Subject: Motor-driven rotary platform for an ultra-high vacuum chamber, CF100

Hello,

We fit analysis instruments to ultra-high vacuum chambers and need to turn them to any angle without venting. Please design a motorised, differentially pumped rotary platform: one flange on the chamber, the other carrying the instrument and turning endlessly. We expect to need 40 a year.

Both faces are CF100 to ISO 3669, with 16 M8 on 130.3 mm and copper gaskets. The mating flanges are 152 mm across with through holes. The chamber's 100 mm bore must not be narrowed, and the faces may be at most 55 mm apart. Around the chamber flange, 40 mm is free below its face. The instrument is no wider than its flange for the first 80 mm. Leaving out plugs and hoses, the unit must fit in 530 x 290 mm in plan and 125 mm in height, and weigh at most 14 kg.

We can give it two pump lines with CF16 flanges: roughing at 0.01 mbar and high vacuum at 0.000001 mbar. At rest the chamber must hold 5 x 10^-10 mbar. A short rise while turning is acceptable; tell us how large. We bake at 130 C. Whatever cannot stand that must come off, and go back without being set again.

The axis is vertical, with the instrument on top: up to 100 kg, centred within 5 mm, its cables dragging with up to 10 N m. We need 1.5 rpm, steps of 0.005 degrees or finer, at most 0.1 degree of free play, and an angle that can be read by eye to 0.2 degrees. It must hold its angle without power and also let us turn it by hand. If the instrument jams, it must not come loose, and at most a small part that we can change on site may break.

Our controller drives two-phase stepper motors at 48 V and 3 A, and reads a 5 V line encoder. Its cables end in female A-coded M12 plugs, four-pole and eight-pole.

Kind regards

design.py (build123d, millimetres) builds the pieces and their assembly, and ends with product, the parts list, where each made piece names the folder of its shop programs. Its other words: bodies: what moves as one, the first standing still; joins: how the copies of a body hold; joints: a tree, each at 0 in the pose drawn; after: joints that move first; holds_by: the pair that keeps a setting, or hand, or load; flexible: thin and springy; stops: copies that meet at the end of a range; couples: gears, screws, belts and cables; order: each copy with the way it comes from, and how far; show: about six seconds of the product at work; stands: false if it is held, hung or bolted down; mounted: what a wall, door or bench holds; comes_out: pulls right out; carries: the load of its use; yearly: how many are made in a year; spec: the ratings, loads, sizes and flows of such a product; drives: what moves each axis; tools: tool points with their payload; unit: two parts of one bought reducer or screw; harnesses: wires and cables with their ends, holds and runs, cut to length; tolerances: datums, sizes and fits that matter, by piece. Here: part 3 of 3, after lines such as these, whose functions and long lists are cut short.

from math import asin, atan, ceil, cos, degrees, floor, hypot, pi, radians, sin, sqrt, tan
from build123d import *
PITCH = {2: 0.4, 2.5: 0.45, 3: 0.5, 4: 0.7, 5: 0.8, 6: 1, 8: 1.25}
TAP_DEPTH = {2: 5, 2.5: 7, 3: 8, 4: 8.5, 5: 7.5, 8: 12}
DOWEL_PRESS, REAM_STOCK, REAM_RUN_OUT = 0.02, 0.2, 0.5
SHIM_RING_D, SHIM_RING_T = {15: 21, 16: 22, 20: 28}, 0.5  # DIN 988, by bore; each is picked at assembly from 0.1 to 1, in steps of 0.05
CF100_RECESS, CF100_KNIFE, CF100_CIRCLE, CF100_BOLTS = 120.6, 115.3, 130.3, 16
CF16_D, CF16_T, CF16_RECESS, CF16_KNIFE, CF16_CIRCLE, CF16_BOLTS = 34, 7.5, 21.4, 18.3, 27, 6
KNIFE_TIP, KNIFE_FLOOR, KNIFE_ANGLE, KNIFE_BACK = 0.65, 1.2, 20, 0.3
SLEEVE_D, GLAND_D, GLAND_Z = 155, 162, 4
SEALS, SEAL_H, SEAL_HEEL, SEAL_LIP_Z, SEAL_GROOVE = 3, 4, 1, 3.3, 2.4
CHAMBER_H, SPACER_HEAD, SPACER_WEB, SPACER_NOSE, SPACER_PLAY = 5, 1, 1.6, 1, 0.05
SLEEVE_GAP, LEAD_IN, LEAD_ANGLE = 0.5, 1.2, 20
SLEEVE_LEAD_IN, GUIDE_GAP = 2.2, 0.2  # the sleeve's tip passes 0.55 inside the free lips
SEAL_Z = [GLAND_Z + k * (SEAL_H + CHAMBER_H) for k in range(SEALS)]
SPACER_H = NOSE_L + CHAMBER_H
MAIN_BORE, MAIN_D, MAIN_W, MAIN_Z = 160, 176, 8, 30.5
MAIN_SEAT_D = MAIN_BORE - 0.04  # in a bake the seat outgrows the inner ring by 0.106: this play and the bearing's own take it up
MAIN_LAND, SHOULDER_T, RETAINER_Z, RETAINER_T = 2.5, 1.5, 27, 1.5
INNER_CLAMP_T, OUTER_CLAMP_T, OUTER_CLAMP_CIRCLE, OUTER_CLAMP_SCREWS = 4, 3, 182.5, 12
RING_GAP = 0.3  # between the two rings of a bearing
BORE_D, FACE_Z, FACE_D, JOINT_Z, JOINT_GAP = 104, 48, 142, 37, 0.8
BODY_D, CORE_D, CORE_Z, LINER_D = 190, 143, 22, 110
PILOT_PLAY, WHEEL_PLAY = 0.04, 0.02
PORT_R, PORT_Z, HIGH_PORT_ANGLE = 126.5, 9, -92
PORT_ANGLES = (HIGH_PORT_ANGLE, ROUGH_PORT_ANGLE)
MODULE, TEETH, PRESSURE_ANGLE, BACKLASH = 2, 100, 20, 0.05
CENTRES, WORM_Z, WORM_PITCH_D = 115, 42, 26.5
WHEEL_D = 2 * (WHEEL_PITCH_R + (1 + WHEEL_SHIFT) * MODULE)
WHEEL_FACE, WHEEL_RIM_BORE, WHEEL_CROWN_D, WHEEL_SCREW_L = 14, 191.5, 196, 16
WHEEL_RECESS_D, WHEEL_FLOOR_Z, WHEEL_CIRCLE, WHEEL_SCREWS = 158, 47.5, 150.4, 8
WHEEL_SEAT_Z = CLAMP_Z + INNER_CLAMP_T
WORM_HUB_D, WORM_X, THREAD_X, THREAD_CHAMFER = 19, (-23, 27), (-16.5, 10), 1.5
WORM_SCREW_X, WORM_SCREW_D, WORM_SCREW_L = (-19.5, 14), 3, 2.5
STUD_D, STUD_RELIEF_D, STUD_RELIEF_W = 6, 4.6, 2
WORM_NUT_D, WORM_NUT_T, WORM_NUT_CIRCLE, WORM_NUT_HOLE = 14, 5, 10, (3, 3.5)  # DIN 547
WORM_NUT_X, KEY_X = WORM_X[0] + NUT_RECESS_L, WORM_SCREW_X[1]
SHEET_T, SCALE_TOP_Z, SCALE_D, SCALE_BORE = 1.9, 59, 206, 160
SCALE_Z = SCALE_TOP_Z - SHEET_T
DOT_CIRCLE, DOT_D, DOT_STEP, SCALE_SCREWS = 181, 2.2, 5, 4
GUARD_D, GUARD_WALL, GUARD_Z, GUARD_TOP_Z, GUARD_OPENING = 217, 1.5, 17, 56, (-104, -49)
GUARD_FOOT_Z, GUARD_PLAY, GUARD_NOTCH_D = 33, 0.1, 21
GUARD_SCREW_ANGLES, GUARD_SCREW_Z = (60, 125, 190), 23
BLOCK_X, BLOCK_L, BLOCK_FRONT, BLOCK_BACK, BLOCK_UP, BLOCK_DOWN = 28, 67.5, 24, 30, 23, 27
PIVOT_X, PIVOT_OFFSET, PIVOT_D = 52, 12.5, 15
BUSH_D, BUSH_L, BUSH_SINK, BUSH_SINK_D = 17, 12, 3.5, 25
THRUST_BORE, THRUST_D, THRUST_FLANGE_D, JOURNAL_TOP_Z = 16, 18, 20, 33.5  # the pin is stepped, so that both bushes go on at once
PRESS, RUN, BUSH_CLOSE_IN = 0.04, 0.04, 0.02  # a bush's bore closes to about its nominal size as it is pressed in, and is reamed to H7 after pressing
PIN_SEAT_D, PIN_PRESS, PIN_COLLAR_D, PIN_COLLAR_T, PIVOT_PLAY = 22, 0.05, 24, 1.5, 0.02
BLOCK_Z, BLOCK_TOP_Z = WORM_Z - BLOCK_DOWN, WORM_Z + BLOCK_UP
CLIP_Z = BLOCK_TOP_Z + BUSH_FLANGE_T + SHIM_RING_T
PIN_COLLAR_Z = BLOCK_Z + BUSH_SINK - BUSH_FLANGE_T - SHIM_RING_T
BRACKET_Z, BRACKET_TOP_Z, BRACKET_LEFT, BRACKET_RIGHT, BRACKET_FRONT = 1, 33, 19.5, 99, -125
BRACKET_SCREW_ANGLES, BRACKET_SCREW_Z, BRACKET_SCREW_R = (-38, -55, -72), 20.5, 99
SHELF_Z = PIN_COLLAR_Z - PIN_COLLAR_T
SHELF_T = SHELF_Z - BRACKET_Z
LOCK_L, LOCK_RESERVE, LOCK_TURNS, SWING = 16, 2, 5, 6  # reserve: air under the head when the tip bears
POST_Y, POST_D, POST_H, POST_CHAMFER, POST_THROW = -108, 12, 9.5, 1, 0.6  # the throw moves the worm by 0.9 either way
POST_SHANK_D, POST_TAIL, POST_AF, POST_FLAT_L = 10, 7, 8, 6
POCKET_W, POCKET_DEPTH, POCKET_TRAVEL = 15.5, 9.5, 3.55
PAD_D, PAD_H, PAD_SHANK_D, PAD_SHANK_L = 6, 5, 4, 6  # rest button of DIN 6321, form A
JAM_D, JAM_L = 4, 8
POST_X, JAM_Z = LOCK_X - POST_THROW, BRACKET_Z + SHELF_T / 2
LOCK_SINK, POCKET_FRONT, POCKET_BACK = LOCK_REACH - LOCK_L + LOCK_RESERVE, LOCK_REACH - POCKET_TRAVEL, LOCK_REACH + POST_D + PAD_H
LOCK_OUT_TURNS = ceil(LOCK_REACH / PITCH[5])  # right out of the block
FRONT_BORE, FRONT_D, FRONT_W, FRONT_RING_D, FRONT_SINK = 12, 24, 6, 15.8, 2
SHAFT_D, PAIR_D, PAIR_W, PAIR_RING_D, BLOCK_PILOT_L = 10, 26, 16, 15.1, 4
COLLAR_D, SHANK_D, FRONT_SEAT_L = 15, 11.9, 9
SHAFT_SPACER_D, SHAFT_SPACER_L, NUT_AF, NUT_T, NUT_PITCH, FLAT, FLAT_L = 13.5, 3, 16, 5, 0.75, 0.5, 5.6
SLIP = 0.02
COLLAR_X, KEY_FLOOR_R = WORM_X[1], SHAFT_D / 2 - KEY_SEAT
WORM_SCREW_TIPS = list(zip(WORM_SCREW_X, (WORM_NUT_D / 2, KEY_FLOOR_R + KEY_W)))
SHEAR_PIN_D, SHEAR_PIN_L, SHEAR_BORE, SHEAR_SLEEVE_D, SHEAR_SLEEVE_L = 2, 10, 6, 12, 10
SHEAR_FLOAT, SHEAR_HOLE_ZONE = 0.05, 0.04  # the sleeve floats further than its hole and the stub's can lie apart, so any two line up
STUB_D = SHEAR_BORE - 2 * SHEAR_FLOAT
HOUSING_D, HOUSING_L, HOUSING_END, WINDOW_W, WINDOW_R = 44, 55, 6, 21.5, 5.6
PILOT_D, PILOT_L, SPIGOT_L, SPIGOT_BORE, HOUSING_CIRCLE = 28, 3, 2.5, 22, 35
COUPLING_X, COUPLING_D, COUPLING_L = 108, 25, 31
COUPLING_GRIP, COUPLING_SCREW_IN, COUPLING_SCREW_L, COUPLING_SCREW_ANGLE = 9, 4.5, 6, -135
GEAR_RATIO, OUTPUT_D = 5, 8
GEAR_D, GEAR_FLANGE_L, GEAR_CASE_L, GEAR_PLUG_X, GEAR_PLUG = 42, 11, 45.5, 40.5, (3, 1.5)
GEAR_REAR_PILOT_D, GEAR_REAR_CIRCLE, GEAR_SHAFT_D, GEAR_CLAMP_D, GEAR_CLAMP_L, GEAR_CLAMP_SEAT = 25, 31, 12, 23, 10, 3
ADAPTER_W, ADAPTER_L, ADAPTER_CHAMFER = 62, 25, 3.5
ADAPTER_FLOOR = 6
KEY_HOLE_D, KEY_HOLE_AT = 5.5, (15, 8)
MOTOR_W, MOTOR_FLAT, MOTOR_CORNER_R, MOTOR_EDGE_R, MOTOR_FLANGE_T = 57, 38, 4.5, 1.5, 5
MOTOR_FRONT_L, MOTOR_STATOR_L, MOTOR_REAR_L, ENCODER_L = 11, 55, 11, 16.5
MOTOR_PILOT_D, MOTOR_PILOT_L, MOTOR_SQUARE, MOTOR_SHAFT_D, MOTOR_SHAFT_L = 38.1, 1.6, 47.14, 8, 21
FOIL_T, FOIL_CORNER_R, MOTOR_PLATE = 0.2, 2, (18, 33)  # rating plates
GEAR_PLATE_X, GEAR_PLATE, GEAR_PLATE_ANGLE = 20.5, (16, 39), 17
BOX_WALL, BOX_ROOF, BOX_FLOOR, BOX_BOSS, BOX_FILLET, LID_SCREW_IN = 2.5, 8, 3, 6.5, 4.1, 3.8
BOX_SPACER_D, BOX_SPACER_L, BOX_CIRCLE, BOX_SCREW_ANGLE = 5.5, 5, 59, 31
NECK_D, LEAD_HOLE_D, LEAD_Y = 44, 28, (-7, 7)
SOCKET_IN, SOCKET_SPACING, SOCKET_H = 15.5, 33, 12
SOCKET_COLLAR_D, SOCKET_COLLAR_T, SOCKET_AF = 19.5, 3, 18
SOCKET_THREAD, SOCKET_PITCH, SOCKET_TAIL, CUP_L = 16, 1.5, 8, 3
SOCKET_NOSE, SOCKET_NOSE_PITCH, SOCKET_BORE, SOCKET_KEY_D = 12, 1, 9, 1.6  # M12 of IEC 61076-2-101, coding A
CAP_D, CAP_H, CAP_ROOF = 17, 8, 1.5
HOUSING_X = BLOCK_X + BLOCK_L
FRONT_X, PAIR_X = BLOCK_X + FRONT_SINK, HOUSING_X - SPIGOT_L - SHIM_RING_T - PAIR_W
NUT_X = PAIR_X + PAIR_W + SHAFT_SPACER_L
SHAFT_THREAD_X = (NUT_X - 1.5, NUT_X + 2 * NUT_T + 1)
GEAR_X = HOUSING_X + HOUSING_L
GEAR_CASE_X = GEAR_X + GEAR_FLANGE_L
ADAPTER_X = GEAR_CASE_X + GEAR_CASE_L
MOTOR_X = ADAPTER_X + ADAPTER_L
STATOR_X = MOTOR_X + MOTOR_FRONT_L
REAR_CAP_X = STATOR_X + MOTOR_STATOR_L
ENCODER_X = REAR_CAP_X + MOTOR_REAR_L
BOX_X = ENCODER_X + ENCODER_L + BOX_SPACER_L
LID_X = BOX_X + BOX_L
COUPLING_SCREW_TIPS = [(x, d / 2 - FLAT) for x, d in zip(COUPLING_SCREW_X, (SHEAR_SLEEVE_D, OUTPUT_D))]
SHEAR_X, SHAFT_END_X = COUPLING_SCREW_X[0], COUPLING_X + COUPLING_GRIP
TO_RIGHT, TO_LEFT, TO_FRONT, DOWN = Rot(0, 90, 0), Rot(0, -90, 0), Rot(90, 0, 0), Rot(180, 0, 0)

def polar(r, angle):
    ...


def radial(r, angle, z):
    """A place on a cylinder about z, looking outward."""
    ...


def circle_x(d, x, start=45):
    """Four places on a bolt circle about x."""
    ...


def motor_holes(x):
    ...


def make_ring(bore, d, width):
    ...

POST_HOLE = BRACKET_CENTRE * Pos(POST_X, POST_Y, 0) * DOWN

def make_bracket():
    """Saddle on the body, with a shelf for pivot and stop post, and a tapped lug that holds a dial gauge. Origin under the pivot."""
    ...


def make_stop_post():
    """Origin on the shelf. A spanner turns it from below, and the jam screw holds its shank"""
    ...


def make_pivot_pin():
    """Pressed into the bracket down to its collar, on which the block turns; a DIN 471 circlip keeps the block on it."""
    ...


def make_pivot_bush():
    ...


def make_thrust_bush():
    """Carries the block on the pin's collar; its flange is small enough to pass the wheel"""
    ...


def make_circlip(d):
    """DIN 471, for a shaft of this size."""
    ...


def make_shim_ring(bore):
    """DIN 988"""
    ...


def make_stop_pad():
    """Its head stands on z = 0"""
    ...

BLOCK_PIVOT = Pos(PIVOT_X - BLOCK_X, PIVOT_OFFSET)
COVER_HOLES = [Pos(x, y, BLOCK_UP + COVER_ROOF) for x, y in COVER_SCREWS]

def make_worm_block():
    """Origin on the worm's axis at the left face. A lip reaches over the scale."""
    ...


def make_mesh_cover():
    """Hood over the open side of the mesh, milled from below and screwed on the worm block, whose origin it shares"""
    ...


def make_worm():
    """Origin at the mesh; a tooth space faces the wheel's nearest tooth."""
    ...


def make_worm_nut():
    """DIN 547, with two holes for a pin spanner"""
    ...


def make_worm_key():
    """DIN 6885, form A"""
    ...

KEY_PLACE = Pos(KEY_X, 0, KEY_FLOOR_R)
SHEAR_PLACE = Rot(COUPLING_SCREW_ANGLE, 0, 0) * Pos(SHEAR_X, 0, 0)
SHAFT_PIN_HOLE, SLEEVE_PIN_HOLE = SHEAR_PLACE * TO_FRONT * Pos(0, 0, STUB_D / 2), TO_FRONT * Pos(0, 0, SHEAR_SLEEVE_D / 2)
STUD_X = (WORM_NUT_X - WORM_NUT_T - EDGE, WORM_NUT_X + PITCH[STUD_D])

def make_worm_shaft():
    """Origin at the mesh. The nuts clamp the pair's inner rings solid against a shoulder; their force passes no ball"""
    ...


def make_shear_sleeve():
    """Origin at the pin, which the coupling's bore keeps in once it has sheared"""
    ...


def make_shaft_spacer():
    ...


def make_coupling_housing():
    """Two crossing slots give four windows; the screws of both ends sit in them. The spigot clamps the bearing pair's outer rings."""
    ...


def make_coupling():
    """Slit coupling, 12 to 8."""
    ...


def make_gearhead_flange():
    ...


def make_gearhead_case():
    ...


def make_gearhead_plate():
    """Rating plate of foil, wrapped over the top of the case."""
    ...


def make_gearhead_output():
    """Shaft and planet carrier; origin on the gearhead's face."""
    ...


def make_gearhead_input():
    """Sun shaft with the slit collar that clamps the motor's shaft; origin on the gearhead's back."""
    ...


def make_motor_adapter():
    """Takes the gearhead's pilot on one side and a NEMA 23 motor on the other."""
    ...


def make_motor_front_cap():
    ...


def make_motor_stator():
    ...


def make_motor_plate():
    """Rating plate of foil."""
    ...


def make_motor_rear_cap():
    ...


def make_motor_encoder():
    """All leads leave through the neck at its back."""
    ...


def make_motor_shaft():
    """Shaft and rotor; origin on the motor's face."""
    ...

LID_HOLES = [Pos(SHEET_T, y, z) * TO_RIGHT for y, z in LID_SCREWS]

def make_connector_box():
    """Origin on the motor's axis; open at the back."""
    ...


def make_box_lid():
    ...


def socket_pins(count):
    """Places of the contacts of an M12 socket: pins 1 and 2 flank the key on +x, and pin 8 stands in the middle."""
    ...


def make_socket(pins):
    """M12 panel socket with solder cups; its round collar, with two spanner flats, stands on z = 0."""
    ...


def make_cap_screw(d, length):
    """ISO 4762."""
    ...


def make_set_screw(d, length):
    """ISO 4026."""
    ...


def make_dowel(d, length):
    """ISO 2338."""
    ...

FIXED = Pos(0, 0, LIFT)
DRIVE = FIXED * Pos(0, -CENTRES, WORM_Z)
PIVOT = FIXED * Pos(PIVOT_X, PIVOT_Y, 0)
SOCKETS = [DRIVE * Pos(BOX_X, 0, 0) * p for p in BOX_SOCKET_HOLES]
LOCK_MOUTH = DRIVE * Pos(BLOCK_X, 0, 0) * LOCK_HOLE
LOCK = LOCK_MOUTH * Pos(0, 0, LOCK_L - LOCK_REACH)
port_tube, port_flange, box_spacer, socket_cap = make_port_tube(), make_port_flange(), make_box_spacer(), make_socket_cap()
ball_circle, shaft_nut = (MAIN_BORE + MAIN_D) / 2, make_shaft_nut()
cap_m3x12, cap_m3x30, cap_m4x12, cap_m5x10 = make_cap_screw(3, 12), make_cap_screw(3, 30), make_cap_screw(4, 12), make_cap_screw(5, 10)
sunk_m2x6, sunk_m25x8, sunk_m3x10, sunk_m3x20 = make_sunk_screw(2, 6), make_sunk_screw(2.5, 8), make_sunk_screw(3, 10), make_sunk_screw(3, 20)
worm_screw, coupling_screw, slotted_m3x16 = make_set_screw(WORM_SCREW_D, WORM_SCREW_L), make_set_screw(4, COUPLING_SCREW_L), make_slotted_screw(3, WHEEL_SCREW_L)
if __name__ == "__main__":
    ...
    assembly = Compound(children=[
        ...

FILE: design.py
        PIVOT * Pos(0, 0, BRACKET_Z) * make_bracket(),  # Bracket-1
        *[FIXED * radial(BRACKET_SCREW_R, angle, BRACKET_SCREW_Z) * cap_m5x10 for angle in BRACKET_SCREW_ANGLES],  # Bracket screw
        PIVOT * Pos(0, 0, BRACKET_Z) * make_pivot_pin(),  # Pivot pin-1
        PIVOT * Pos(0, 0, PIN_COLLAR_Z) * make_shim_ring(THRUST_BORE),  # Height shim-1
        PIVOT * Pos(0, 0, CLIP_Z - SHIM_RING_T) * make_shim_ring(PIVOT_D),  # Circlip shim-1
        PIVOT * Pos(0, 0, CLIP_Z) * make_circlip(PIVOT_D),  # Circlip-1
        FIXED * Pos(POST_X, POST_Y, SHELF_Z) * make_stop_post(),  # Stop post-1
        FIXED * Pos(POST_X, POST_Y - (POST_SHANK_D - SLIP) / 2 - JAM_L, JAM_Z) * TO_FRONT * make_set_screw(JAM_D, JAM_L),  # Jam screw-1
        DRIVE * Pos(BLOCK_X, 0, 0) * make_worm_block(),  # Worm block-1
        PIVOT * Pos(0, 0, BLOCK_TOP_Z) * make_pivot_bush(),  # Pivot bush-1
        PIVOT * Pos(0, 0, BLOCK_Z + BUSH_SINK) * DOWN * make_thrust_bush(),  # Thrust bush-1
        LOCK_MOUTH * Pos(0, 0, -POCKET_BACK) * make_stop_pad(),  # Stop pad-1
        LOCK * make_cap_screw(5, LOCK_L),  # Lock screw-1
        DRIVE * Pos(BLOCK_X, 0, 0) * make_mesh_cover(),  # Mesh cover-1
        *[DRIVE * Pos(BLOCK_X, 0, 0) * p * sunk_m3x10 for p in COVER_HOLES],  # Cover screw
        DRIVE * make_worm(),  # Worm-1
        DRIVE * KEY_PLACE * make_worm_key(),  # Worm key-1
        DRIVE * Pos(WORM_NUT_X, 0, 0) * TO_LEFT * make_worm_nut(),  # Worm nut-1
        *[DRIVE * Pos(x, 0, r + WORM_SCREW_L) * worm_screw for x, r in WORM_SCREW_TIPS],  # Worm set screw
        DRIVE * make_worm_shaft(),  # Worm shaft-1
        DRIVE * Pos(FRONT_X, 0, 0) * TO_RIGHT * make_ring(FRONT_BORE, FRONT_RING_D, FRONT_W),  # Worm bearing inner-1
        DRIVE * Pos(FRONT_X, 0, 0) * TO_RIGHT * make_ring(FRONT_RING_D + 2 * RING_GAP, FRONT_D, FRONT_W),  # Worm bearing outer-1
        DRIVE * Pos(FRONT_X + FRONT_W, 0, 0) * TO_RIGHT * make_circlip(FRONT_BORE),  # Bearing circlip-1
        DRIVE * Pos(PAIR_X, 0, 0) * TO_RIGHT * make_ring(SHAFT_D, PAIR_RING_D, PAIR_W),  # Bearing pair inner-1
        DRIVE * Pos(PAIR_X, 0, 0) * TO_RIGHT * make_ring(PAIR_RING_D + 2 * RING_GAP, PAIR_D, PAIR_W),  # Bearing pair outer-1
        DRIVE * Pos(PAIR_X + PAIR_W, 0, 0) * TO_RIGHT * make_shim_ring(20),  # Housing shim-1
        DRIVE * Pos(NUT_X, 0, 0) * TO_LEFT * make_shaft_spacer(),  # Shaft spacer-1
        *[DRIVE * Pos(x, 0, 0) * TO_RIGHT * shaft_nut for x in (NUT_X, NUT_X + NUT_T)],  # Shaft nut
        DRIVE * SHEAR_PLACE * make_shear_sleeve(),  # Shear sleeve-1
        DRIVE * SHEAR_PLACE * TO_FRONT * Pos(0, 0, -SHEAR_PIN_L / 2) * make_dowel(SHEAR_PIN_D + DOWEL_PRESS, SHEAR_PIN_L),  # Shear pin-1
        DRIVE * Pos(HOUSING_X, 0, 0) * Rot(45, 0, 0) * make_coupling_housing(),  # Coupling housing-1
        *[DRIVE * p * TO_RIGHT * cap_m4x12 for p in circle_x(HOUSING_CIRCLE, HOUSING_X + HOUSING_END)],  # Housing screw
        DRIVE * Pos(COUPLING_X, 0, 0) * make_coupling(),  # Coupling-1
        *[DRIVE * Rot(COUPLING_SCREW_ANGLE, 0, 0) * Pos(x, 0, r + COUPLING_SCREW_L) * coupling_screw for x, r in COUPLING_SCREW_TIPS],  # Coupling set screw
        DRIVE * Pos(GEAR_X, 0, 0) * make_gearhead_flange(),  # Gearhead flange-1
        DRIVE * Pos(GEAR_CASE_X, 0, 0) * make_gearhead_case(),  # Gearhead case-1
        DRIVE * Pos(GEAR_CASE_X + GEAR_PLATE_X, 0, 0) * Rot(GEAR_PLATE_ANGLE, 0, 0) * make_gearhead_plate(),  # Gearhead plate-1
        DRIVE * Pos(GEAR_X, 0, 0) * make_gearhead_output(),  # Gearhead output-1
        DRIVE * Pos(ADAPTER_X, 0, 0) * make_gearhead_input(),  # Gearhead input-1
        *[DRIVE * p * TO_LEFT * cap_m4x12 for p in circle_x(HOUSING_CIRCLE, GEAR_X - HOUSING_END)],  # Gearhead screw
        DRIVE * Pos(ADAPTER_X, 0, 0) * Pos(*KEY_HOLE_AT, GEAR_CLAMP_SEAT) * make_cap_screw(3, 10),  # Input clamp screw-1
        DRIVE * Pos(ADAPTER_X, 0, 0) * make_motor_adapter(),  # Motor adapter-1
        *[DRIVE * p * TO_RIGHT * cap_m3x12 for p in circle_x(GEAR_REAR_CIRCLE, ADAPTER_X + ADAPTER_FLOOR)],  # Adapter screw
        DRIVE * Pos(MOTOR_X, 0, 0) * make_motor_front_cap(),  # Motor front cap-1
        DRIVE * Pos(STATOR_X, 0, 0) * make_motor_stator(),  # Motor stator-1
        DRIVE * Pos(REAR_CAP_X - MOTOR_PLATE[0] / 2, -MOTOR_W / 2, 0) * TO_FRONT * make_motor_plate(),  # Motor plate-1
        DRIVE * Pos(REAR_CAP_X, 0, 0) * make_motor_rear_cap(),  # Motor rear cap-1
        DRIVE * Pos(ENCODER_X, 0, 0) * make_motor_encoder(),  # Motor encoder-1
        DRIVE * Pos(MOTOR_X, 0, 0) * make_motor_shaft(),  # Motor shaft-1
        *[DRIVE * p * TO_RIGHT * cap_m4x12 for p in motor_holes(MOTOR_X + MOTOR_FLANGE_T)],  # Motor screw
        *[DRIVE * p * TO_LEFT * box_spacer for p in circle_x(BOX_CIRCLE, BOX_X, BOX_SCREW_ANGLE)],  # Box spacer
        DRIVE * Pos(BOX_X, 0, 0) * make_connector_box(),  # Connector box-1
        *[DRIVE * p * TO_RIGHT * cap_m3x12 for p in circle_x(BOX_CIRCLE, BOX_X + BOX_FLOOR, BOX_SCREW_ANGLE)],  # Box screw
        SOCKETS[0] * make_socket(4),  # Motor socket-1
        SOCKETS[1] * make_socket(8),  # Encoder socket-1
        *[place * Pos(0, 0, SOCKET_H) * socket_cap for place in SOCKETS],  # Socket cap
        DRIVE * Pos(LID_X, 0, 0) * make_box_lid(),  # Box lid-1
        *[DRIVE * Pos(LID_X, 0, 0) * p * sunk_m25x8 for p in LID_HOLES],  # Lid screw
    ])


UP, BELOW, RIGHT, LEFT, FRONT = [0, 0, 1], [0, 0, -1], [1, 0, 0], [-1, 0, 0], [0, -1, 0]
# Each lip presses with 0.55 N/mm (spring 0.4, jacket 0.15), the first with 0.15 more from the air: 7 N m at a friction of 0.1
SEAL_TORQUE, WORM_TORQUE = 8, 1.4  # N m: allowed for the seals, and the rating of the worm stage
MOTOR = "NEMA 23 stepper motor 57 x 77, 2 N m, 3 A, 48 V, with 1000-line encoder"
GEARHEAD = "planetary gearbox 42 mm, 5:1, 3 N m rated, 6 N m peak"
BEARING_PAIR = "matched pair of sealed angular-contact ball bearings 7000 A DB, 10 x 26 x 16, light preload"
FRONT_BEARING = "sealed full-complement ball bearing 6901 V 2RS, 12 x 24 x 6, C0 2.2 kN"
# Cold, the inner ring has 0.02 to 0.05 of play and its clamp holds it. At 150 C it is 0.06 to 0.09 tight (115 MPa at most) and the balls are still free
# The air's 1.9 kN is the preload: in any attitude it centres the rotor and takes out all play, up to a tilting moment of 80 N m
MAIN_BEARING = "thin-section four-point ball bearing 160 x 176 x 8, class P5, rings heat-stabilised to 200 C (S1), radial clearance 0.10 to 0.12, bakeable grease"
SEAL = "spring-energised rotary seal 155 x 162 x 4 for vacuum, graphite-filled PTFE, stainless V-spring, free lips 154.5 and 162.5 within 0.1, Ra 0.4"


def spot(place, x=0, y=0, z=0):
    return [round(v, 3) for v in (place * Pos(x, y, z)).position]


def outward(angle):
    return [*polar(1, angle), 0]


def copies(name, count):
    return [f"{name}-{k + 1}" for k in range(count)]


def made(name, material, finish, **more):
    return {name: {"folder": name.lower().replace(" ", "_"), "material": material, "finish": finish, **more}}


def fastener(size):
    return {"bought": size, "material": "stainless steel 304", "finish": "stainless steel"}


def shim_ring(bore, grams, material="stainless steel 304", finish="stainless steel"):
    return {"bought": f"shim washer DIN 988 {bore} x {SHIM_RING_D[bore]} x {SHIM_RING_T}", "material": material, "finish": finish, "grams": grams}


def fits(*features, also=(), **more):
    """Tolerances of a piece: each feature is a point on a round face with its size band, or on a plane face with its limit."""
    return {"general": "ISO 2768-fH", "features": [*({"at": at, "place" if isinstance(band, float) else "size": band} for at, band in features), *also], **more}


def shear_hole(place):
    """A hole for the shear pin, on the axis of its piece."""
    return {"at": spot(place, z=-SHEAR_PIN_D), "d": SHEAR_PIN_D, "size": "H7", "position": SHEAR_HOLE_ZONE}


def thread(place, d, length, male=False, pitch=None):
    """A thread that runs along -z from the place."""
    return {"male": male, "d": d, "pitch": pitch or PITCH[d], "from": spot(place), "to": spot(place, z=-length)}


def put(names, way, travel, **more):
    return {"put": [names] if isinstance(names, str) else names, "from": way, "travel": travel, **more}


def through_windows(name, way):
    """Steps for the four screws of one end of the coupling housing."""
    return [{"put": [copy], "path": [[way * 15, 0, 0], spot(p)]} for copy, p in zip(copies(name, 4), circle_x(2 * HOUSING_D, 0))]


def panel_socket(pins, amps):
    return {"bought": f"M12 panel socket, coding A, {pins} pins, {amps} A, M16 x 1.5, solder cups", "finish": "black plastic", "material": "PA6-GF30", "grams": 12,
            "threads": [thread(Pos(), SOCKET_THREAD, SOCKET_TAIL, True, SOCKET_PITCH),
                        thread(Pos(0, 0, SOCKET_H), SOCKET_NOSE, SOCKET_H - SOCKET_COLLAR_T, True, SOCKET_NOSE_PITCH)]}


def leads(name, k, pins, length, gauge, amps, cores):
    """The motor's own leads, twisted against the driver's switching noise and soldered to one of the sockets."""
    cups = -SOCKET_TAIL - CUP_L
    return {"name": f"{name} leads", "after": "Encoder socket-1",
            "ends": {"motor": {"on": "Motor encoder-1", "by": "lead", "at": spot(DRIVE, BOX_X + BOX_FLOOR, LEAD_Y[k]), "out": RIGHT, "row": [0, 1, 0]},
                     "socket": {"on": f"{name} socket-1", "by": "solder", "at": spot(SOCKETS[k], z=cups), "out": BELOW,
                                "pins": {str(n + 1): spot(SOCKETS[k], x, y, cups) for n, (x, y) in enumerate(socket_pins(pins)[:len(cores)])}}},
            "runs": [{"via": ["motor", length, "socket"], "cover": "twisted"}],
            "wires": [[net, f"motor.{n + 1}", f"socket.{n + 1}", f"{gauge} {colour}", amps] for n, (net, colour) in enumerate(cores)]}


product = {
    "name": "Motorised differentially pumped rotary platform, CF100",
    "yearly": 40,
    "pieces": {
        **made("Body", "stainless steel 304L", "stainless steel"),
        **made("Port tube", "stainless steel 304L", "stainless steel"),
        **made("Port flange", "stainless steel 304L", "stainless steel"),
        **made("Rotor", "stainless steel 304L", "stainless steel"),
        **made("Seal spacer", "stainless steel 304L", "stainless steel"),
        **made("Seal retainer", "bronze CuSn12", "bronze"),
        **made("Inner shim", "stainless steel 304", "stainless steel"),
        **made("Outer shim", "stainless steel 304", "stainless steel"),
        **made("Inner clamp", "stainless steel 304", "stainless steel"),
        **made("Outer clamp", "stainless steel 304", "stainless steel"),
        **made("Worm wheel", "bronze CuAl10", "brass"),
        **made("Scale ring", "aluminium 5052-H32", "aluminium"),
        **made("Guard", "aluminium 6061-T6", "aluminium"),
        **made("Vernier block", "aluminium 6061-T6", "aluminium"),
        **made("Vernier plate", "aluminium 5052-H32", "aluminium"),
        **made("Bracket", "stainless steel 304", "stainless steel"),
        **made("Pivot pin", "stainless steel 17-4PH", "stainless steel"),  # bar bought aged to H1150, as for stop post, worm shaft and shear sleeve
        **made("Stop post", "stainless steel 17-4PH", "stainless steel"),
        **made("Pivot bush", "bronze CuSn12", "brass"),
        **made("Thrust bush", "bronze CuSn12", "brass"),
        **made("Worm block", "aluminium 6061-T6", "aluminium"),
        **made("Mesh cover", "aluminium 6061-T6", "aluminium"),
        **made("Worm", "stainless steel 17-4PH", "stainless steel"),  # cut soft, aged to H900, flanks polished
        **made("Worm shaft", "stainless steel 17-4PH", "stainless steel",
               threads=[thread(Pos(SHAFT_THREAD_X[1], 0, 0) * TO_RIGHT, SHAFT_D, SHAFT_THREAD_X[1] - SHAFT_THREAD_X[0], True, NUT_PITCH),
                        thread(Pos(STUD_X[0], 0, 0) * TO_LEFT, STUD_D, STUD_X[1] - STUD_X[0], True)]),
        **made("Shear sleeve", "stainless steel 17-4PH", "stainless steel"),
        **made("Shaft spacer", "stainless steel 303", "stainless steel"),
        **made("Coupling housing", "aluminium 6061-T6", "aluminium"),
        **made("Motor adapter", "aluminium 6061-T6", "aluminium"),
        **made("Box spacer", "stainless steel 303", "stainless steel"),
        **made("Connector box", "aluminium 6061-T6", "black anodised"),
        **made("Box lid", "aluminium 5052-H32", "black anodised"),
        "Seal jacket": {"bought": SEAL, "material": "PTFE", "finish": "dark grey plastic", "grams": 7, "flexible": True},
        "Seal spring": {"bought": SEAL, "material": "stainless spring steel 301", "finish": "stainless steel", "grams": 2, "flexible": True},
        "Main bearing inner": {"bought": MAIN_BEARING, "material": "bearing steel 100Cr6", "finish": "steel", "grams": 100},
        "Main bearing outer": {"bought": MAIN_BEARING, "material": "bearing steel 100Cr6", "finish": "steel", "grams": 105},
        "Worm bearing inner": {"bought": FRONT_BEARING, "material": "bearing steel 100Cr6", "finish": "steel", "grams": 4},
        "Worm bearing outer": {"bought": FRONT_BEARING, "material": "bearing steel 100Cr6", "finish": "steel", "grams": 8},
        "Bearing pair inner": {"bought": BEARING_PAIR, "material": "bearing steel 100Cr6", "finish": "steel", "grams": 13},
        "Bearing pair outer": {"bought": BEARING_PAIR, "material": "bearing steel 100Cr6", "finish": "steel", "grams": 25},
        "Housing shim": shim_ring(20, 1.1),
        "Height shim": shim_ring(THRUST_BORE, 0.7),
        "Circlip shim": shim_ring(PIVOT_D, 0.7, "brass C260", "brass"),
        "Circlip": {"bought": "circlip DIN 471 15 x 1", "material": "stainless spring steel 301", "finish": "stainless steel", "grams": 0.7, "flexible": True},
        "Bearing circlip": {"bought": "circlip DIN 471 12 x 1", "material": "stainless spring steel 301", "finish": "stainless steel", "grams": 0.5, "flexible": True},
        "Coupling": {"bought": "slit coupling 25 x 31, bores 12 and 8, 3.5 N m rated, 7 N m peak", "material": "stainless steel 303", "finish": "stainless steel", "grams": 85,
                     "threads": [thread(Rot(COUPLING_SCREW_ANGLE, 0, 0) * Pos(x - COUPLING_X, 0, COUPLING_D / 2), 4, COUPLING_D / 2 - r - FLAT) for x, r in COUPLING_SCREW_TIPS]},
        "Gearhead flange": {"bought": GEARHEAD, "material": "aluminium 6061-T6", "finish": "aluminium", "grams": 55,
                            "threads": [thread(p * TO_LEFT, 4, TAP_DEPTH[4]) for p in circle_x(HOUSING_CIRCLE, 0)]},
        "Gearhead case": {"bought": GEARHEAD, "material": "alloy steel 42CrMo4", "finish": "blackened steel", "grams": 210,
                          "threads": [thread(p * TO_RIGHT, 3, TAP_DEPTH[3]) for p in circle_x(GEAR_REAR_CIRCLE, GEAR_CASE_L)]},
        "Gearhead plate": {"bought": GEARHEAD, "material": "aluminium 1050-H14", "finish": "aluminium", "grams": 0.4},
        "Gearhead output": {"bought": GEARHEAD, "material": "alloy steel 42CrMo4", "finish": "steel", "grams": 140},
        "Gearhead input": {"bought": GEARHEAD, "material": "alloy steel 42CrMo4", "finish": "steel", "grams": 45,
                           "threads": [thread(Pos(*KEY_HOLE_AT, -0.5), 3, 7.5)]},
        "Motor front cap": {"bought": MOTOR, "material": "aluminium A380", "finish": "aluminium", "grams": 80},
        "Motor stator": {"bought": MOTOR, "material": "electrical steel M400-50A", "finish": "black paint", "grams": 620},
        "Motor plate": {"bought": MOTOR, "material": "aluminium 1050-H14", "finish": "aluminium", "grams": 0.3},
        "Motor rear cap": {"bought": MOTOR, "material": "aluminium A380", "finish": "aluminium", "grams": 70},
        "Motor encoder": {"bought": MOTOR, "material": "aluminium A380", "finish": "black paint", "grams": 80,
                          "threads": [thread(p * TO_RIGHT, 3, TAP_DEPTH[3]) for p in circle_x(BOX_CIRCLE, ENCODER_L, BOX_SCREW_ANGLE)]},
        "Motor shaft": {"bought": MOTOR, "material": "steel C45", "finish": "steel", "grams": 330},
        "Motor socket": panel_socket(4, 4),
        "Encoder socket": panel_socket(8, 2),
        "Socket cap": {"bought": "M12 screw cap", "material": "PA6", "finish": "black plastic", "grams": 2,
                       "threads": [thread(Pos(), SOCKET_NOSE, CAP_H - CAP_ROOF, pitch=SOCKET_NOSE_PITCH)]},
        "Inner clamp screw": fastener("ISO10642 M3x10"),
        "Outer clamp screw": fastener("ISO10642 M2.5x8"),
        "Wheel screw": {**fastener("slotted countersunk screw ISO 2009 M3 x 16"), "grams": 0.8, "threads": [thread(Pos(0, 0, -2), 3, WHEEL_SCREW_L - 2, True)]},
        "Scale screw": fastener("ISO10642 M2.5x8"),
        "Guard screw": fastener("ISO10642 M3x20"),
        "Vernier block screw": fastener("ISO4762 M3x30"),
        "Vernier plate screw": fastener("ISO10642 M2x6"),
        "Bracket screw": fastener("ISO4762 M5x10"),
        "Stop pad": {"bought": "rest button DIN 6321 A 6 x 5, hardened and ground", "material": "tool steel O1", "finish": "steel", "grams": 2},
        "Drive pin": fastener("ISO2338 4x12"),
        "Shear pin": {"bought": "shear pin 2 s6 x 10, half-hard brass, form of ISO 2338", "material": "brass C360", "finish": "brass", "grams": 0.3},
        "Worm key": {**fastener("parallel key DIN 6885 A 3 x 3 x 10"), "grams": 0.7},
        "Worm nut": {**fastener("two-hole round nut DIN 547 M6"), "grams": 4.5, "threads": [thread(Pos(0, 0, WORM_NUT_T), STUD_D, WORM_NUT_T)]},
        "Jam screw": {**fastener("brass-tipped set screw M4 x 8"), "grams": 0.6, "threads": [thread(Pos(), JAM_D, JAM_L, True)]},
        "Lock screw": fastener(f"ISO4762 M5x{LOCK_L}"),
        "Cover screw": fastener("ISO10642 M3x10"),
        "Worm set screw": fastener(f"ISO4026 M{WORM_SCREW_D}x{WORM_SCREW_L}"),
        "Shaft nut": fastener("ISO4035 M10x0.75"),
        "Housing screw": fastener("ISO4762 M4x12"),
        "Coupling set screw": fastener(f"ISO4026 M4x{COUPLING_SCREW_L}"),
        "Gearhead screw": fastener("ISO4762 M4x12"),
        "Input clamp screw": fastener("ISO4762 M3x10"),
        "Adapter screw": fastener("ISO4762 M3x12"),
        "Motor screw": fastener("ISO4762 M4x12"),
        "Box screw": fastener("ISO4762 M3x12"),
        "Lid screw": fastener("ISO10642 M2.5x8"),
    },
    "bodies": {
        "frame": ["Body-1"],
        "rotor": ["Rotor-1", "Main bearing inner-1", "Drive pin-1", "Inner shim-1", "Inner clamp-1", *copies("Inner clamp screw", WHEEL_SCREWS), "Worm wheel-1",
                  *copies("Wheel screw", WHEEL_SCREWS), "Scale ring-1", *copies("Scale screw", SCALE_SCREWS)],
        "drive": ["Worm block-1", "Mesh cover-1", *copies("Cover screw", 2), "Pivot bush-1", "Thrust bush-1", "Stop pad-1", "Worm bearing outer-1", "Bearing pair outer-1", "Housing shim-1",
                  "Coupling housing-1", *copies("Housing screw", 4),
                  "Gearhead flange-1", "Gearhead case-1", "Gearhead plate-1", *copies("Gearhead screw", 4), "Motor adapter-1", *copies("Adapter screw", 4),
                  "Motor front cap-1", "Motor stator-1", "Motor plate-1", "Motor rear cap-1", "Motor encoder-1", *copies("Motor screw", 4),
                  *copies("Box spacer", 4), "Connector box-1", *copies("Box screw", 4), "Motor socket-1", "Encoder socket-1",
                  *copies("Socket cap", 2), "Box lid-1", *copies("Lid screw", 4)],
        "worm": ["Worm shaft-1", "Worm-1", "Worm key-1", "Worm nut-1", *copies("Worm set screw", 2), "Worm bearing inner-1", "Bearing circlip-1",
                 "Bearing pair inner-1", "Shaft spacer-1", *copies("Shaft nut", 2), "Shear sleeve-1", "Shear pin-1",
                 "Coupling-1", *copies("Coupling set screw", 2), "Gearhead output-1"],
        "motor rotor": ["Motor shaft-1", "Gearhead input-1", "Input clamp screw-1"],
        "lock screw": ["Lock screw-1"],
    },
    "joins": [
        # TIG without filler: the flanges from inside, the tubes to the body from outside; the gap under that seam opens into the pumped stage
        *[[f"Port tube-{k}", other, "weld"] for k in (1, 2) for other in ("Body-1", f"Port flange-{k}")],
        ["Drive pin-1", "Rotor-1", "press"],
        ["Pivot pin-1", "Bracket-1", "press"],
        *[["Shear pin-1", name, "press"] for name in ("Shear sleeve-1", "Worm shaft-1")],
        *[[name, "Worm block-1", "press"] for name in ("Pivot bush-1", "Thrust bush-1", "Stop pad-1")],
        ["Gearhead input-1", "Motor shaft-1", "clamp"],
    ],
    "joints": [
        {"name": "rotation", "type": "hinge", "on": "frame", "moves": "rotor", "at": spot(FIXED, z=MAIN_Z + MAIN_W / 2), "axis": UP},
        {"name": "swing out", "type": "hinge", "on": "frame", "moves": "drive", "at": spot(PIVOT, z=WORM_Z), "axis": UP, "range": [0, SWING],
         "after": {"lock": 360 * LOCK_TURNS}, "holds_by": ["Lock screw-1", "Stop post-1"]},
        {"name": "lock", "type": "screw", "on": "drive", "moves": "lock screw", "at": spot(LOCK), "axis": FRONT, "pitch": PITCH[5],
         "range": [0, 360 * LOCK_OUT_TURNS], "comes_out": True},
        {"name": "worm", "type": "hinge", "on": "drive", "moves": "worm", "at": spot(DRIVE, BLOCK_X + BLOCK_L / 2), "axis": RIGHT},
        {"name": "motor", "type": "hinge", "on": "drive", "moves": "motor rotor", "at": spot(DRIVE, STATOR_X), "axis": RIGHT},
    ],
    "stops": [
        {"joint": "swing out", "at": 0, "between": ["Stop pad-1", "Stop post-1"]},
        {"joint": "swing out", "at": SWING, "between": ["Worm block-1", "Stop post-1"]},
        {"joint": "lock", "at": 0, "between": ["Lock screw-1", "Stop post-1"]},
    ],
    # The teeth are greased with the mesh cover off and the motor unplugged; bearings and gearhead are greased for life
    "couples": [
        {"follows": "rotation", "drive": "worm", "ratio": -1 / TEETH, "between": ["Worm wheel-1", "Worm-1"]},
        {"follows": "motor", "drive": "worm", "ratio": GEAR_RATIO, "between": ["Gearhead input-1", "Gearhead output-1"], "unit": True},
    ],
    # 1.4 N m and 200 rpm at the worm give the rotor 30 N m and 2 rpm, down to an efficiency of 0.22; the worm locks itself
    # Seals, bearing and speeding up the payload ask 11 N m of the rotor; at 30 N m the lapped band of one tooth bears 250 MPa, of the 660 that CuAl10 takes
    # The driver is set to the peak, and stops on a following error. Behind that the shear pin (740 N a face) sets at 3.4 N m and parts at 4.4, either way round
    # That is under the peaks of gearhead and coupling; at an efficiency of 0.43 it puts 1.9 kN on the pair (C0 2.6 kN) and 1.75 kN on the 6901 (C0 2.2 kN)
    "drives": [{"joint": "worm", "by": ["Motor stator-1", "Motor shaft-1"], "rated": WORM_TORQUE, "peak": 2 * WORM_TORQUE, "speed": 1200, "brake": False}],
    "tools": [{"on": "Rotor-1", "at": spot(FIXED, z=FACE_Z), "payload_kg": 120}],
    "carries": [{"on": ["Rotor-1"], "newtons": 3100}],  # the payload, and the air's 1.9 kN on the sleeve's area

    # Supplies, both safety extra-low voltage from the stepper driver that stands apart and has the fuse and the stop button:
    #   48 V, two phases of up to 3 A: motor socket, motor leads, windings
    #   5 V, 0.1 A: encoder socket, encoder leads, encoder; its A and B pairs return the same way
    "harnesses": [
        leads("Motor", 0, 4, 50, "AWG22", 3, [("A+", "black"), ("A-", "green"), ("B+", "red"), ("B-", "blue")]),
        leads("Encoder", 1, 8, 55, "AWG26", 0.1, [("+5V", "red"), ("GND", "white"), ("EA+", "black"), ("EA-", "blue"), ("EB+", "yellow"), ("EB-", "green")]),
    ],
    # Screws in what turns, the bracket's screws and both sockets go in with a thread lock that bears the bake; jam and lock screw with anti-seize
    "order": [
        {"put": ["Body-1"]},
        *[put(f"{name}-{k + 1}", outward(angle), 20) for k, angle in enumerate(PORT_ANGLES) for name in ("Port tube", "Port flange")],
        *[put(name, UP, 45) for k, cover in enumerate([*copies("Seal spacer", SEALS - 1), "Seal retainer-1"])
          for name in ([f"Seal jacket-{k + 1}", f"Seal spring-{k + 1}"], cover)],
        {"group": "rotor", "steps": [
            {"put": ["Rotor-1"]},
            put("Drive pin-1", UP, 20),
            put(["Main bearing inner-1", "Main bearing outer-1"], UP, 25),
            put("Inner shim-1", UP, 20),
            put("Inner clamp-1", UP, 20),
            put(copies("Inner clamp screw", WHEEL_SCREWS), UP, 25)]},  # the inner ring is clocked true to the sleeve, within 0.01, as they are tightened
        put("@rotor", UP, 45),
        put("Outer shim-1", UP, 20),
        put("Outer clamp-1", UP, 20),
        put(copies("Outer clamp screw", OUTER_CLAMP_SCREWS), UP, 25),
        {"group": "bracket", "steps": [
            {"put": ["Bracket-1"]},
            put("Pivot pin-1", UP, 40)]},
        put("@bracket", outward(BRACKET_SCREW_ANGLES[1]), 40),
        *[put(f"Bracket screw-{k + 1}", outward(angle), 50) for k, angle in enumerate(BRACKET_SCREW_ANGLES)],
        put("Stop post-1", UP, 25),
        put("Jam screw-1", FRONT, 20),
        put("Guard-1", UP, 60),
        *[put(f"Guard screw-{k + 1}", outward(angle), 25) for k, angle in enumerate(GUARD_SCREW_ANGLES)],
        put("Worm wheel-1", UP, 45),  # clocked on its rim to 0.02 as the screws are tightened
        put(copies("Wheel screw", WHEEL_SCREWS), UP, 35),
        put("Scale ring-1", UP, 20),
        put(copies("Scale screw", SCALE_SCREWS), UP, 20),
        put("Vernier block-1", RIGHT, 20),
        put(copies("Vernier block screw", 2), RIGHT, 50),
        put("Vernier plate-1", UP, 15),
        put(copies("Vernier plate screw", 4), UP, 15),
        {"group": "worm", "steps": [
            {"put": ["Worm shaft-1"]},
            put(["Worm bearing inner-1", "Worm bearing outer-1"], RIGHT, 95),
            put("Bearing circlip-1", RIGHT, 90),
            put("Worm key-1", UP, 10),
            put("Worm-1", LEFT, 60),
            put("Worm nut-1", LEFT, 15),  # 6 N m: it clamps with 5 kN, against a thrust of 1.9 kN at most
            put(copies("Worm set screw", 2), UP, 15)]},
        {"group": "worm unit", "steps": [
            {"put": ["Worm block-1"]},
            put("Pivot bush-1", UP, 20),
            put("Thrust bush-1", BELOW, 20),  # both bushes are then reamed in line, to 16 H7 and 15 H7, and the block is washed
            {"put": ["Stop pad-1"], "path": [[0, -PAD_SHANK_L - 1, 0], [0, 0, -2 * POCKET_DEPTH]]},
            put("@worm", LEFT, 100),
            put(["Bearing pair inner-1", "Bearing pair outer-1"], RIGHT, 45),
            put("Shaft spacer-1", RIGHT, 30),
            *[put(nut, RIGHT, 30) for nut in copies("Shaft nut", 2)],  # 4 N m each
            put("Shear sleeve-1", RIGHT, 20),
            put("Shear pin-1", spot(Rot(COUPLING_SCREW_ANGLE, 0, 0), y=-1), 20),
            put("Housing shim-1", RIGHT, 30),  # picked so that the spigot nips the outer rings by 0.01 to 0.06
            put("Coupling housing-1", RIGHT, 30),
            *through_windows("Housing screw", 1),
            put("Coupling-1", RIGHT, 50),
            put(["Gearhead flange-1", "Gearhead case-1", "Gearhead plate-1", "Gearhead output-1", "Gearhead input-1"], RIGHT, 30),
            *through_windows("Gearhead screw", -1),
            put(copies("Coupling set screw", 2), spot(Rot(COUPLING_SCREW_ANGLE, 0, 0), z=1), 25),
            put("Input clamp screw-1", UP, 25),  # left loose, and tightened through the adapter once the motor is on
            put("Motor adapter-1", RIGHT, 30),
            put(copies("Adapter screw", 4), RIGHT, 40)]},
        put("Height shim-1", UP, 60),  # picked so that the worm marks the middle of the lapped band
        put("@worm unit", UP, 65, turn={"at": spot(PIVOT), "axis": UP, "angle": SWING}),
        put("Circlip shim-1", UP, 10),  # the thickest that lets the circlip seat
        put("Circlip-1", UP, 10),
        # Backlash: the post is turned back from tight mesh by about 4 degrees and jammed. With the lock screw at 1 N m, a dial gauge
        # on the teeth then reads 0.04 to 0.08 all round, which is under 0.05 degrees
        put("Lock screw-1", FRONT, 30),
        put("Mesh cover-1", UP, 45),
        put(copies("Cover screw", 2), UP, 20),
        put(["Motor front cap-1", "Motor stator-1", "Motor plate-1", "Motor rear cap-1", "Motor encoder-1", "Motor shaft-1"], RIGHT, 30),
        put(copies("Motor screw", 4), RIGHT, 115),
        put(copies("Box spacer", 4), RIGHT, 15),
        put("Connector box-1", RIGHT, 15),
        put(copies("Box screw", 4), RIGHT, 50),
        put(["Motor socket-1", "Encoder socket-1"], UP, 20),
        put("Box lid-1", RIGHT, 15),
        put(copies("Lid screw", 4), RIGHT, 15),
        put(copies("Socket cap", 2), UP, 15),
    ],
    "show": [
        {"move": {"worm": -2 * 360}, "seconds": 1.5, "steady": True},
        {"move": {"worm": -180 * TEETH}, "seconds": 2.5},
        {"move": {"lock": 360 * LOCK_TURNS}, "seconds": 0.6},
        {"move": {"swing out": SWING}, "seconds": 0.7},
        {"move": {"swing out": 0}, "seconds": 0.7},
        {"move": {"lock": 0}, "seconds": 0.5},
    ],
    "tolerances": {
        # All four knife edges are single-point turned to Ra 0.8, their tips within 0.05, with no mark across the flank
        "Body": {"general": "ISO 2768-fH", "datums": [[GLAND_D / 2, 0, 0], [MAIN_D / 2, 0, MAIN_Z]],
                 "features": [{"at": [MAIN_D / 2, 0, MAIN_Z], "size": "H7"}, {"at": [GLAND_D / 2, 0, GLAND_Z + SEAL_H / 2], "size": "H7", "position": 0.04, "ra": 0.4},
                              {"at": [0, BODY_D / 2, GUARD_Z], "size": "h8"}]},
        "Port flange": fits(([0, CF16_RECESS / 2, -KNIFE_TIP], "H9")),
        "Rotor": {"general": "ISO 2768-fH", "datums": [[CF100_CIRCLE / 2, 0, 0], [MAIN_SEAT_D / 2, 0, MAIN_Z + MAIN_W / 2 - FACE_Z]],
                  "features": [{"at": [MAIN_SEAT_D / 2, 0, MAIN_Z + MAIN_W / 2 - FACE_Z], "size": "js5"},
                               {"at": [SLEEVE_D / 2, 0, SEAL_Z[1] - FACE_Z], "size": "h7", "position": 0.02, "ra": 0.2},
                               {"at": [(FACE_D - WHEEL_PLAY) / 2, 0, WHEEL_SEAT_Z - FACE_Z], "size": "h6", "position": 0.02}]},
        "Seal spacer": fits(([GLAND_D / 2 - SPACER_PLAY, 0, SPACER_H - SPACER_HEAD / 2], "h8"), ([SLEEVE_D / 2 + SLEEVE_GAP, 0, SPACER_H - SPACER_HEAD / 2], "H8")),
        "Seal retainer": fits(([MAIN_D / 2 - SPACER_PLAY, 0, RETAINER_T], "h7"), ([SLEEVE_D / 2 + GUIDE_GAP, 0, RETAINER_T / 2], "H8")),
        "Inner clamp": fits(([FACE_D / 2 + SPACER_PLAY, 0, INNER_CLAMP_T / 2], "H8")),
        "Guard": fits(([0, (BODY_D + GUARD_PLAY) / 2, (GUARD_FOOT_Z - GUARD_Z) / 2], "H8")),
        # Teeth to grade 6 of DIN 3974, measured on the bore after lapping: single pitch and profile 0.01, total pitch 0.035, run-out 0.025, Ra 0.4
        "Worm wheel": {"general": "ISO 2768-fH", "datums": [[DOT_CIRCLE / 2, 0, WHEEL_SEAT_Z - WORM_Z], [FACE_D / 2, 0, WHEEL_FLOOR_Z - 1 - WORM_Z]],
                       "features": [{"at": [FACE_D / 2, 0, WHEEL_FLOOR_Z - 1 - WORM_Z], "size": "H6"},
                                    {"at": [WHEEL_D / 2, 0, 0], "size": "h8", "position": 0.025},
                                    {"at": [SCALE_BORE / 2 - SPACER_PLAY, 0, SCALE_Z + 1 - WORM_Z], "size": "h8"}]},
        "Worm": fits(([WORM_X[1] - 1, SHAFT_D / 2, 0], "H6")),
        "Worm shaft": fits(([0, (SHAFT_D - SLIP) / 2, 0], "js5"), ([FRONT_X + FRONT_W / 2, FRONT_BORE / 2, 0], "js5"),
                           ([PAIR_X - 1, SHANK_D / 2, 0], "h9"), ([PAIR_X + PAIR_W / 2, SHAFT_D / 2, 0], "js5"), ([COUPLING_X + 1, -STUB_D / 2, 0], "h8"),
                           also=[shear_hole(SHAFT_PIN_HOLE)], datums=[[COLLAR_X, COLLAR_D / 2 - 1, 0], [PAIR_X + PAIR_W / 2, SHAFT_D / 2, 0]]),
        "Shear sleeve": fits(([-SHEAR_PIN_D, 0, -(SHEAR_SLEEVE_D - SLIP) / 2], "js7"), ([-SHEAR_PIN_D, 0, SHEAR_BORE / 2], "H8"),
                             also=[shear_hole(SLEEVE_PIN_HOLE)], datums=[[SHAFT_END_X - SHEAR_X, SHEAR_BORE / 2 + 1, 0], [-SHEAR_PIN_D, 0, SHEAR_BORE / 2]]),
        "Worm block": fits(([FRONT_SINK + FRONT_W / 2, 0, FRONT_D / 2], "H7"), ([BLOCK_L - PAIR_W / 2, 0, PAIR_D / 2], "H7"), ([BLOCK_L - 1, 0, PILOT_D / 2], "H7"),
                           (spot(BLOCK_PIVOT, y=BUSH_D / 2, z=BLOCK_UP - BUSH_L / 2), "H7"), (spot(BLOCK_PIVOT, y=THRUST_D / 2, z=BUSH_L - BLOCK_DOWN), "H7"),
                           (spot(BLOCK_PIVOT, x=THRUST_FLANGE_D / 2, z=BUSH_SINK - BLOCK_DOWN), 0.05), ([BLOCK_L / 2, 0, BLOCK_UP], 0.05),
                           datums=[[BLOCK_L, 0, PILOT_D / 2 + PILOT_L], [BLOCK_L / 2, 0, 0]]),
        "Coupling housing": fits(([-SPIGOT_L / 2, (PILOT_D - PILOT_PLAY) / 2, 0], "js7"), ([HOUSING_L - 1, PILOT_D / 2, 0], "H7")),
        "Motor adapter": fits(([ADAPTER_FLOOR / 2, GEAR_REAR_PILOT_D / 2, 0], "H7"), ([ADAPTER_L - 1, MOTOR_PILOT_D / 2, 0], "H7")),
        **{bush: fits(([(seat + PRESS) / 2, 0, -BUSH_L / 2], "js6"), ([(bore + BUSH_CLOSE_IN) / 2, 0, -BUSH_L / 2], "JS7"))
           for bush, bore, seat in (("Pivot bush", PIVOT_D, BUSH_D), ("Thrust bush", THRUST_BORE, THRUST_D))},
        "Pivot pin": fits(([(PIN_SEAT_D + PIN_PRESS) / 2, 0, SHELF_T / 2], "js6"), ([(THRUST_BORE - PIVOT_PLAY) / 2, 0, PIN_COLLAR_Z + BUSH_L / 2], "js5"),
                          ([(PIVOT_D - PIVOT_PLAY) / 2, 0, WORM_Z], "js5")),
        "Stop post": fits(([(POST_SHANK_D - SLIP) / 2, 0, -SHELF_T / 2], "js7")),
        "Bracket": fits(([PIN_SEAT_D / 2, 0, SHELF_T / 2], "H7"), (spot(POST_HOLE, x=POST_SHANK_D / 2, z=-SHELF_T / 2), "H7")),
    },
    "stands": False,
    "mounted": ["Body-1"],
    "spec": {
        "grams": 12000,
        "mates": [["Body-1", "CF100 flange", spot(FIXED), BELOW],
                  ["Rotor-1", "CF100 flange", spot(FIXED, z=FACE_Z), UP],
                  *[[f"Port flange-{k + 1}", "CF16 flange", spot(FIXED * radial(PORT_R, angle, PORT_Z)), outward(angle)] for k, angle in enumerate(PORT_ANGLES)]],
        "vacuum": ["Body-1", "Rotor-1", *copies("Port tube", 2), *copies("Port flange", 2), *copies("Seal jacket", SEALS),
                   *copies("Seal spring", SEALS - 1), *copies("Seal spacer", SEALS - 1)],
        "bake_c": 150,  # with the worm unit and its motor lifted off the pivot pin
        "mbar": 2e-10, "rpm": 2, "volts": 48, "watts": 60,
        "loads": [{"joint": "rotation", "newton_metres": SEAL_TORQUE}],
        "work": [{"drive": "worm", "by": "motor", "out": "rotation", "travel": 360 / TEETH, "newtons": 1000 * SEAL_TORQUE, "rated": 1000 * WORM_TORQUE}],
        # Each pump empties one ring chamber through its drilling and port; the bar is the air outside
        "flows": [{"of": "vacuum", "bar": 1, "in": spot(FIXED * radial(GLAND_D / 2, angle, z + SEAL_H + CHAMBER_H / 2)),
                   "out": spot(FIXED * radial(PORT_R - CF16_T, angle, PORT_Z))} for z, angle in zip(SEAL_Z, PORT_ANGLES)],
    },
}
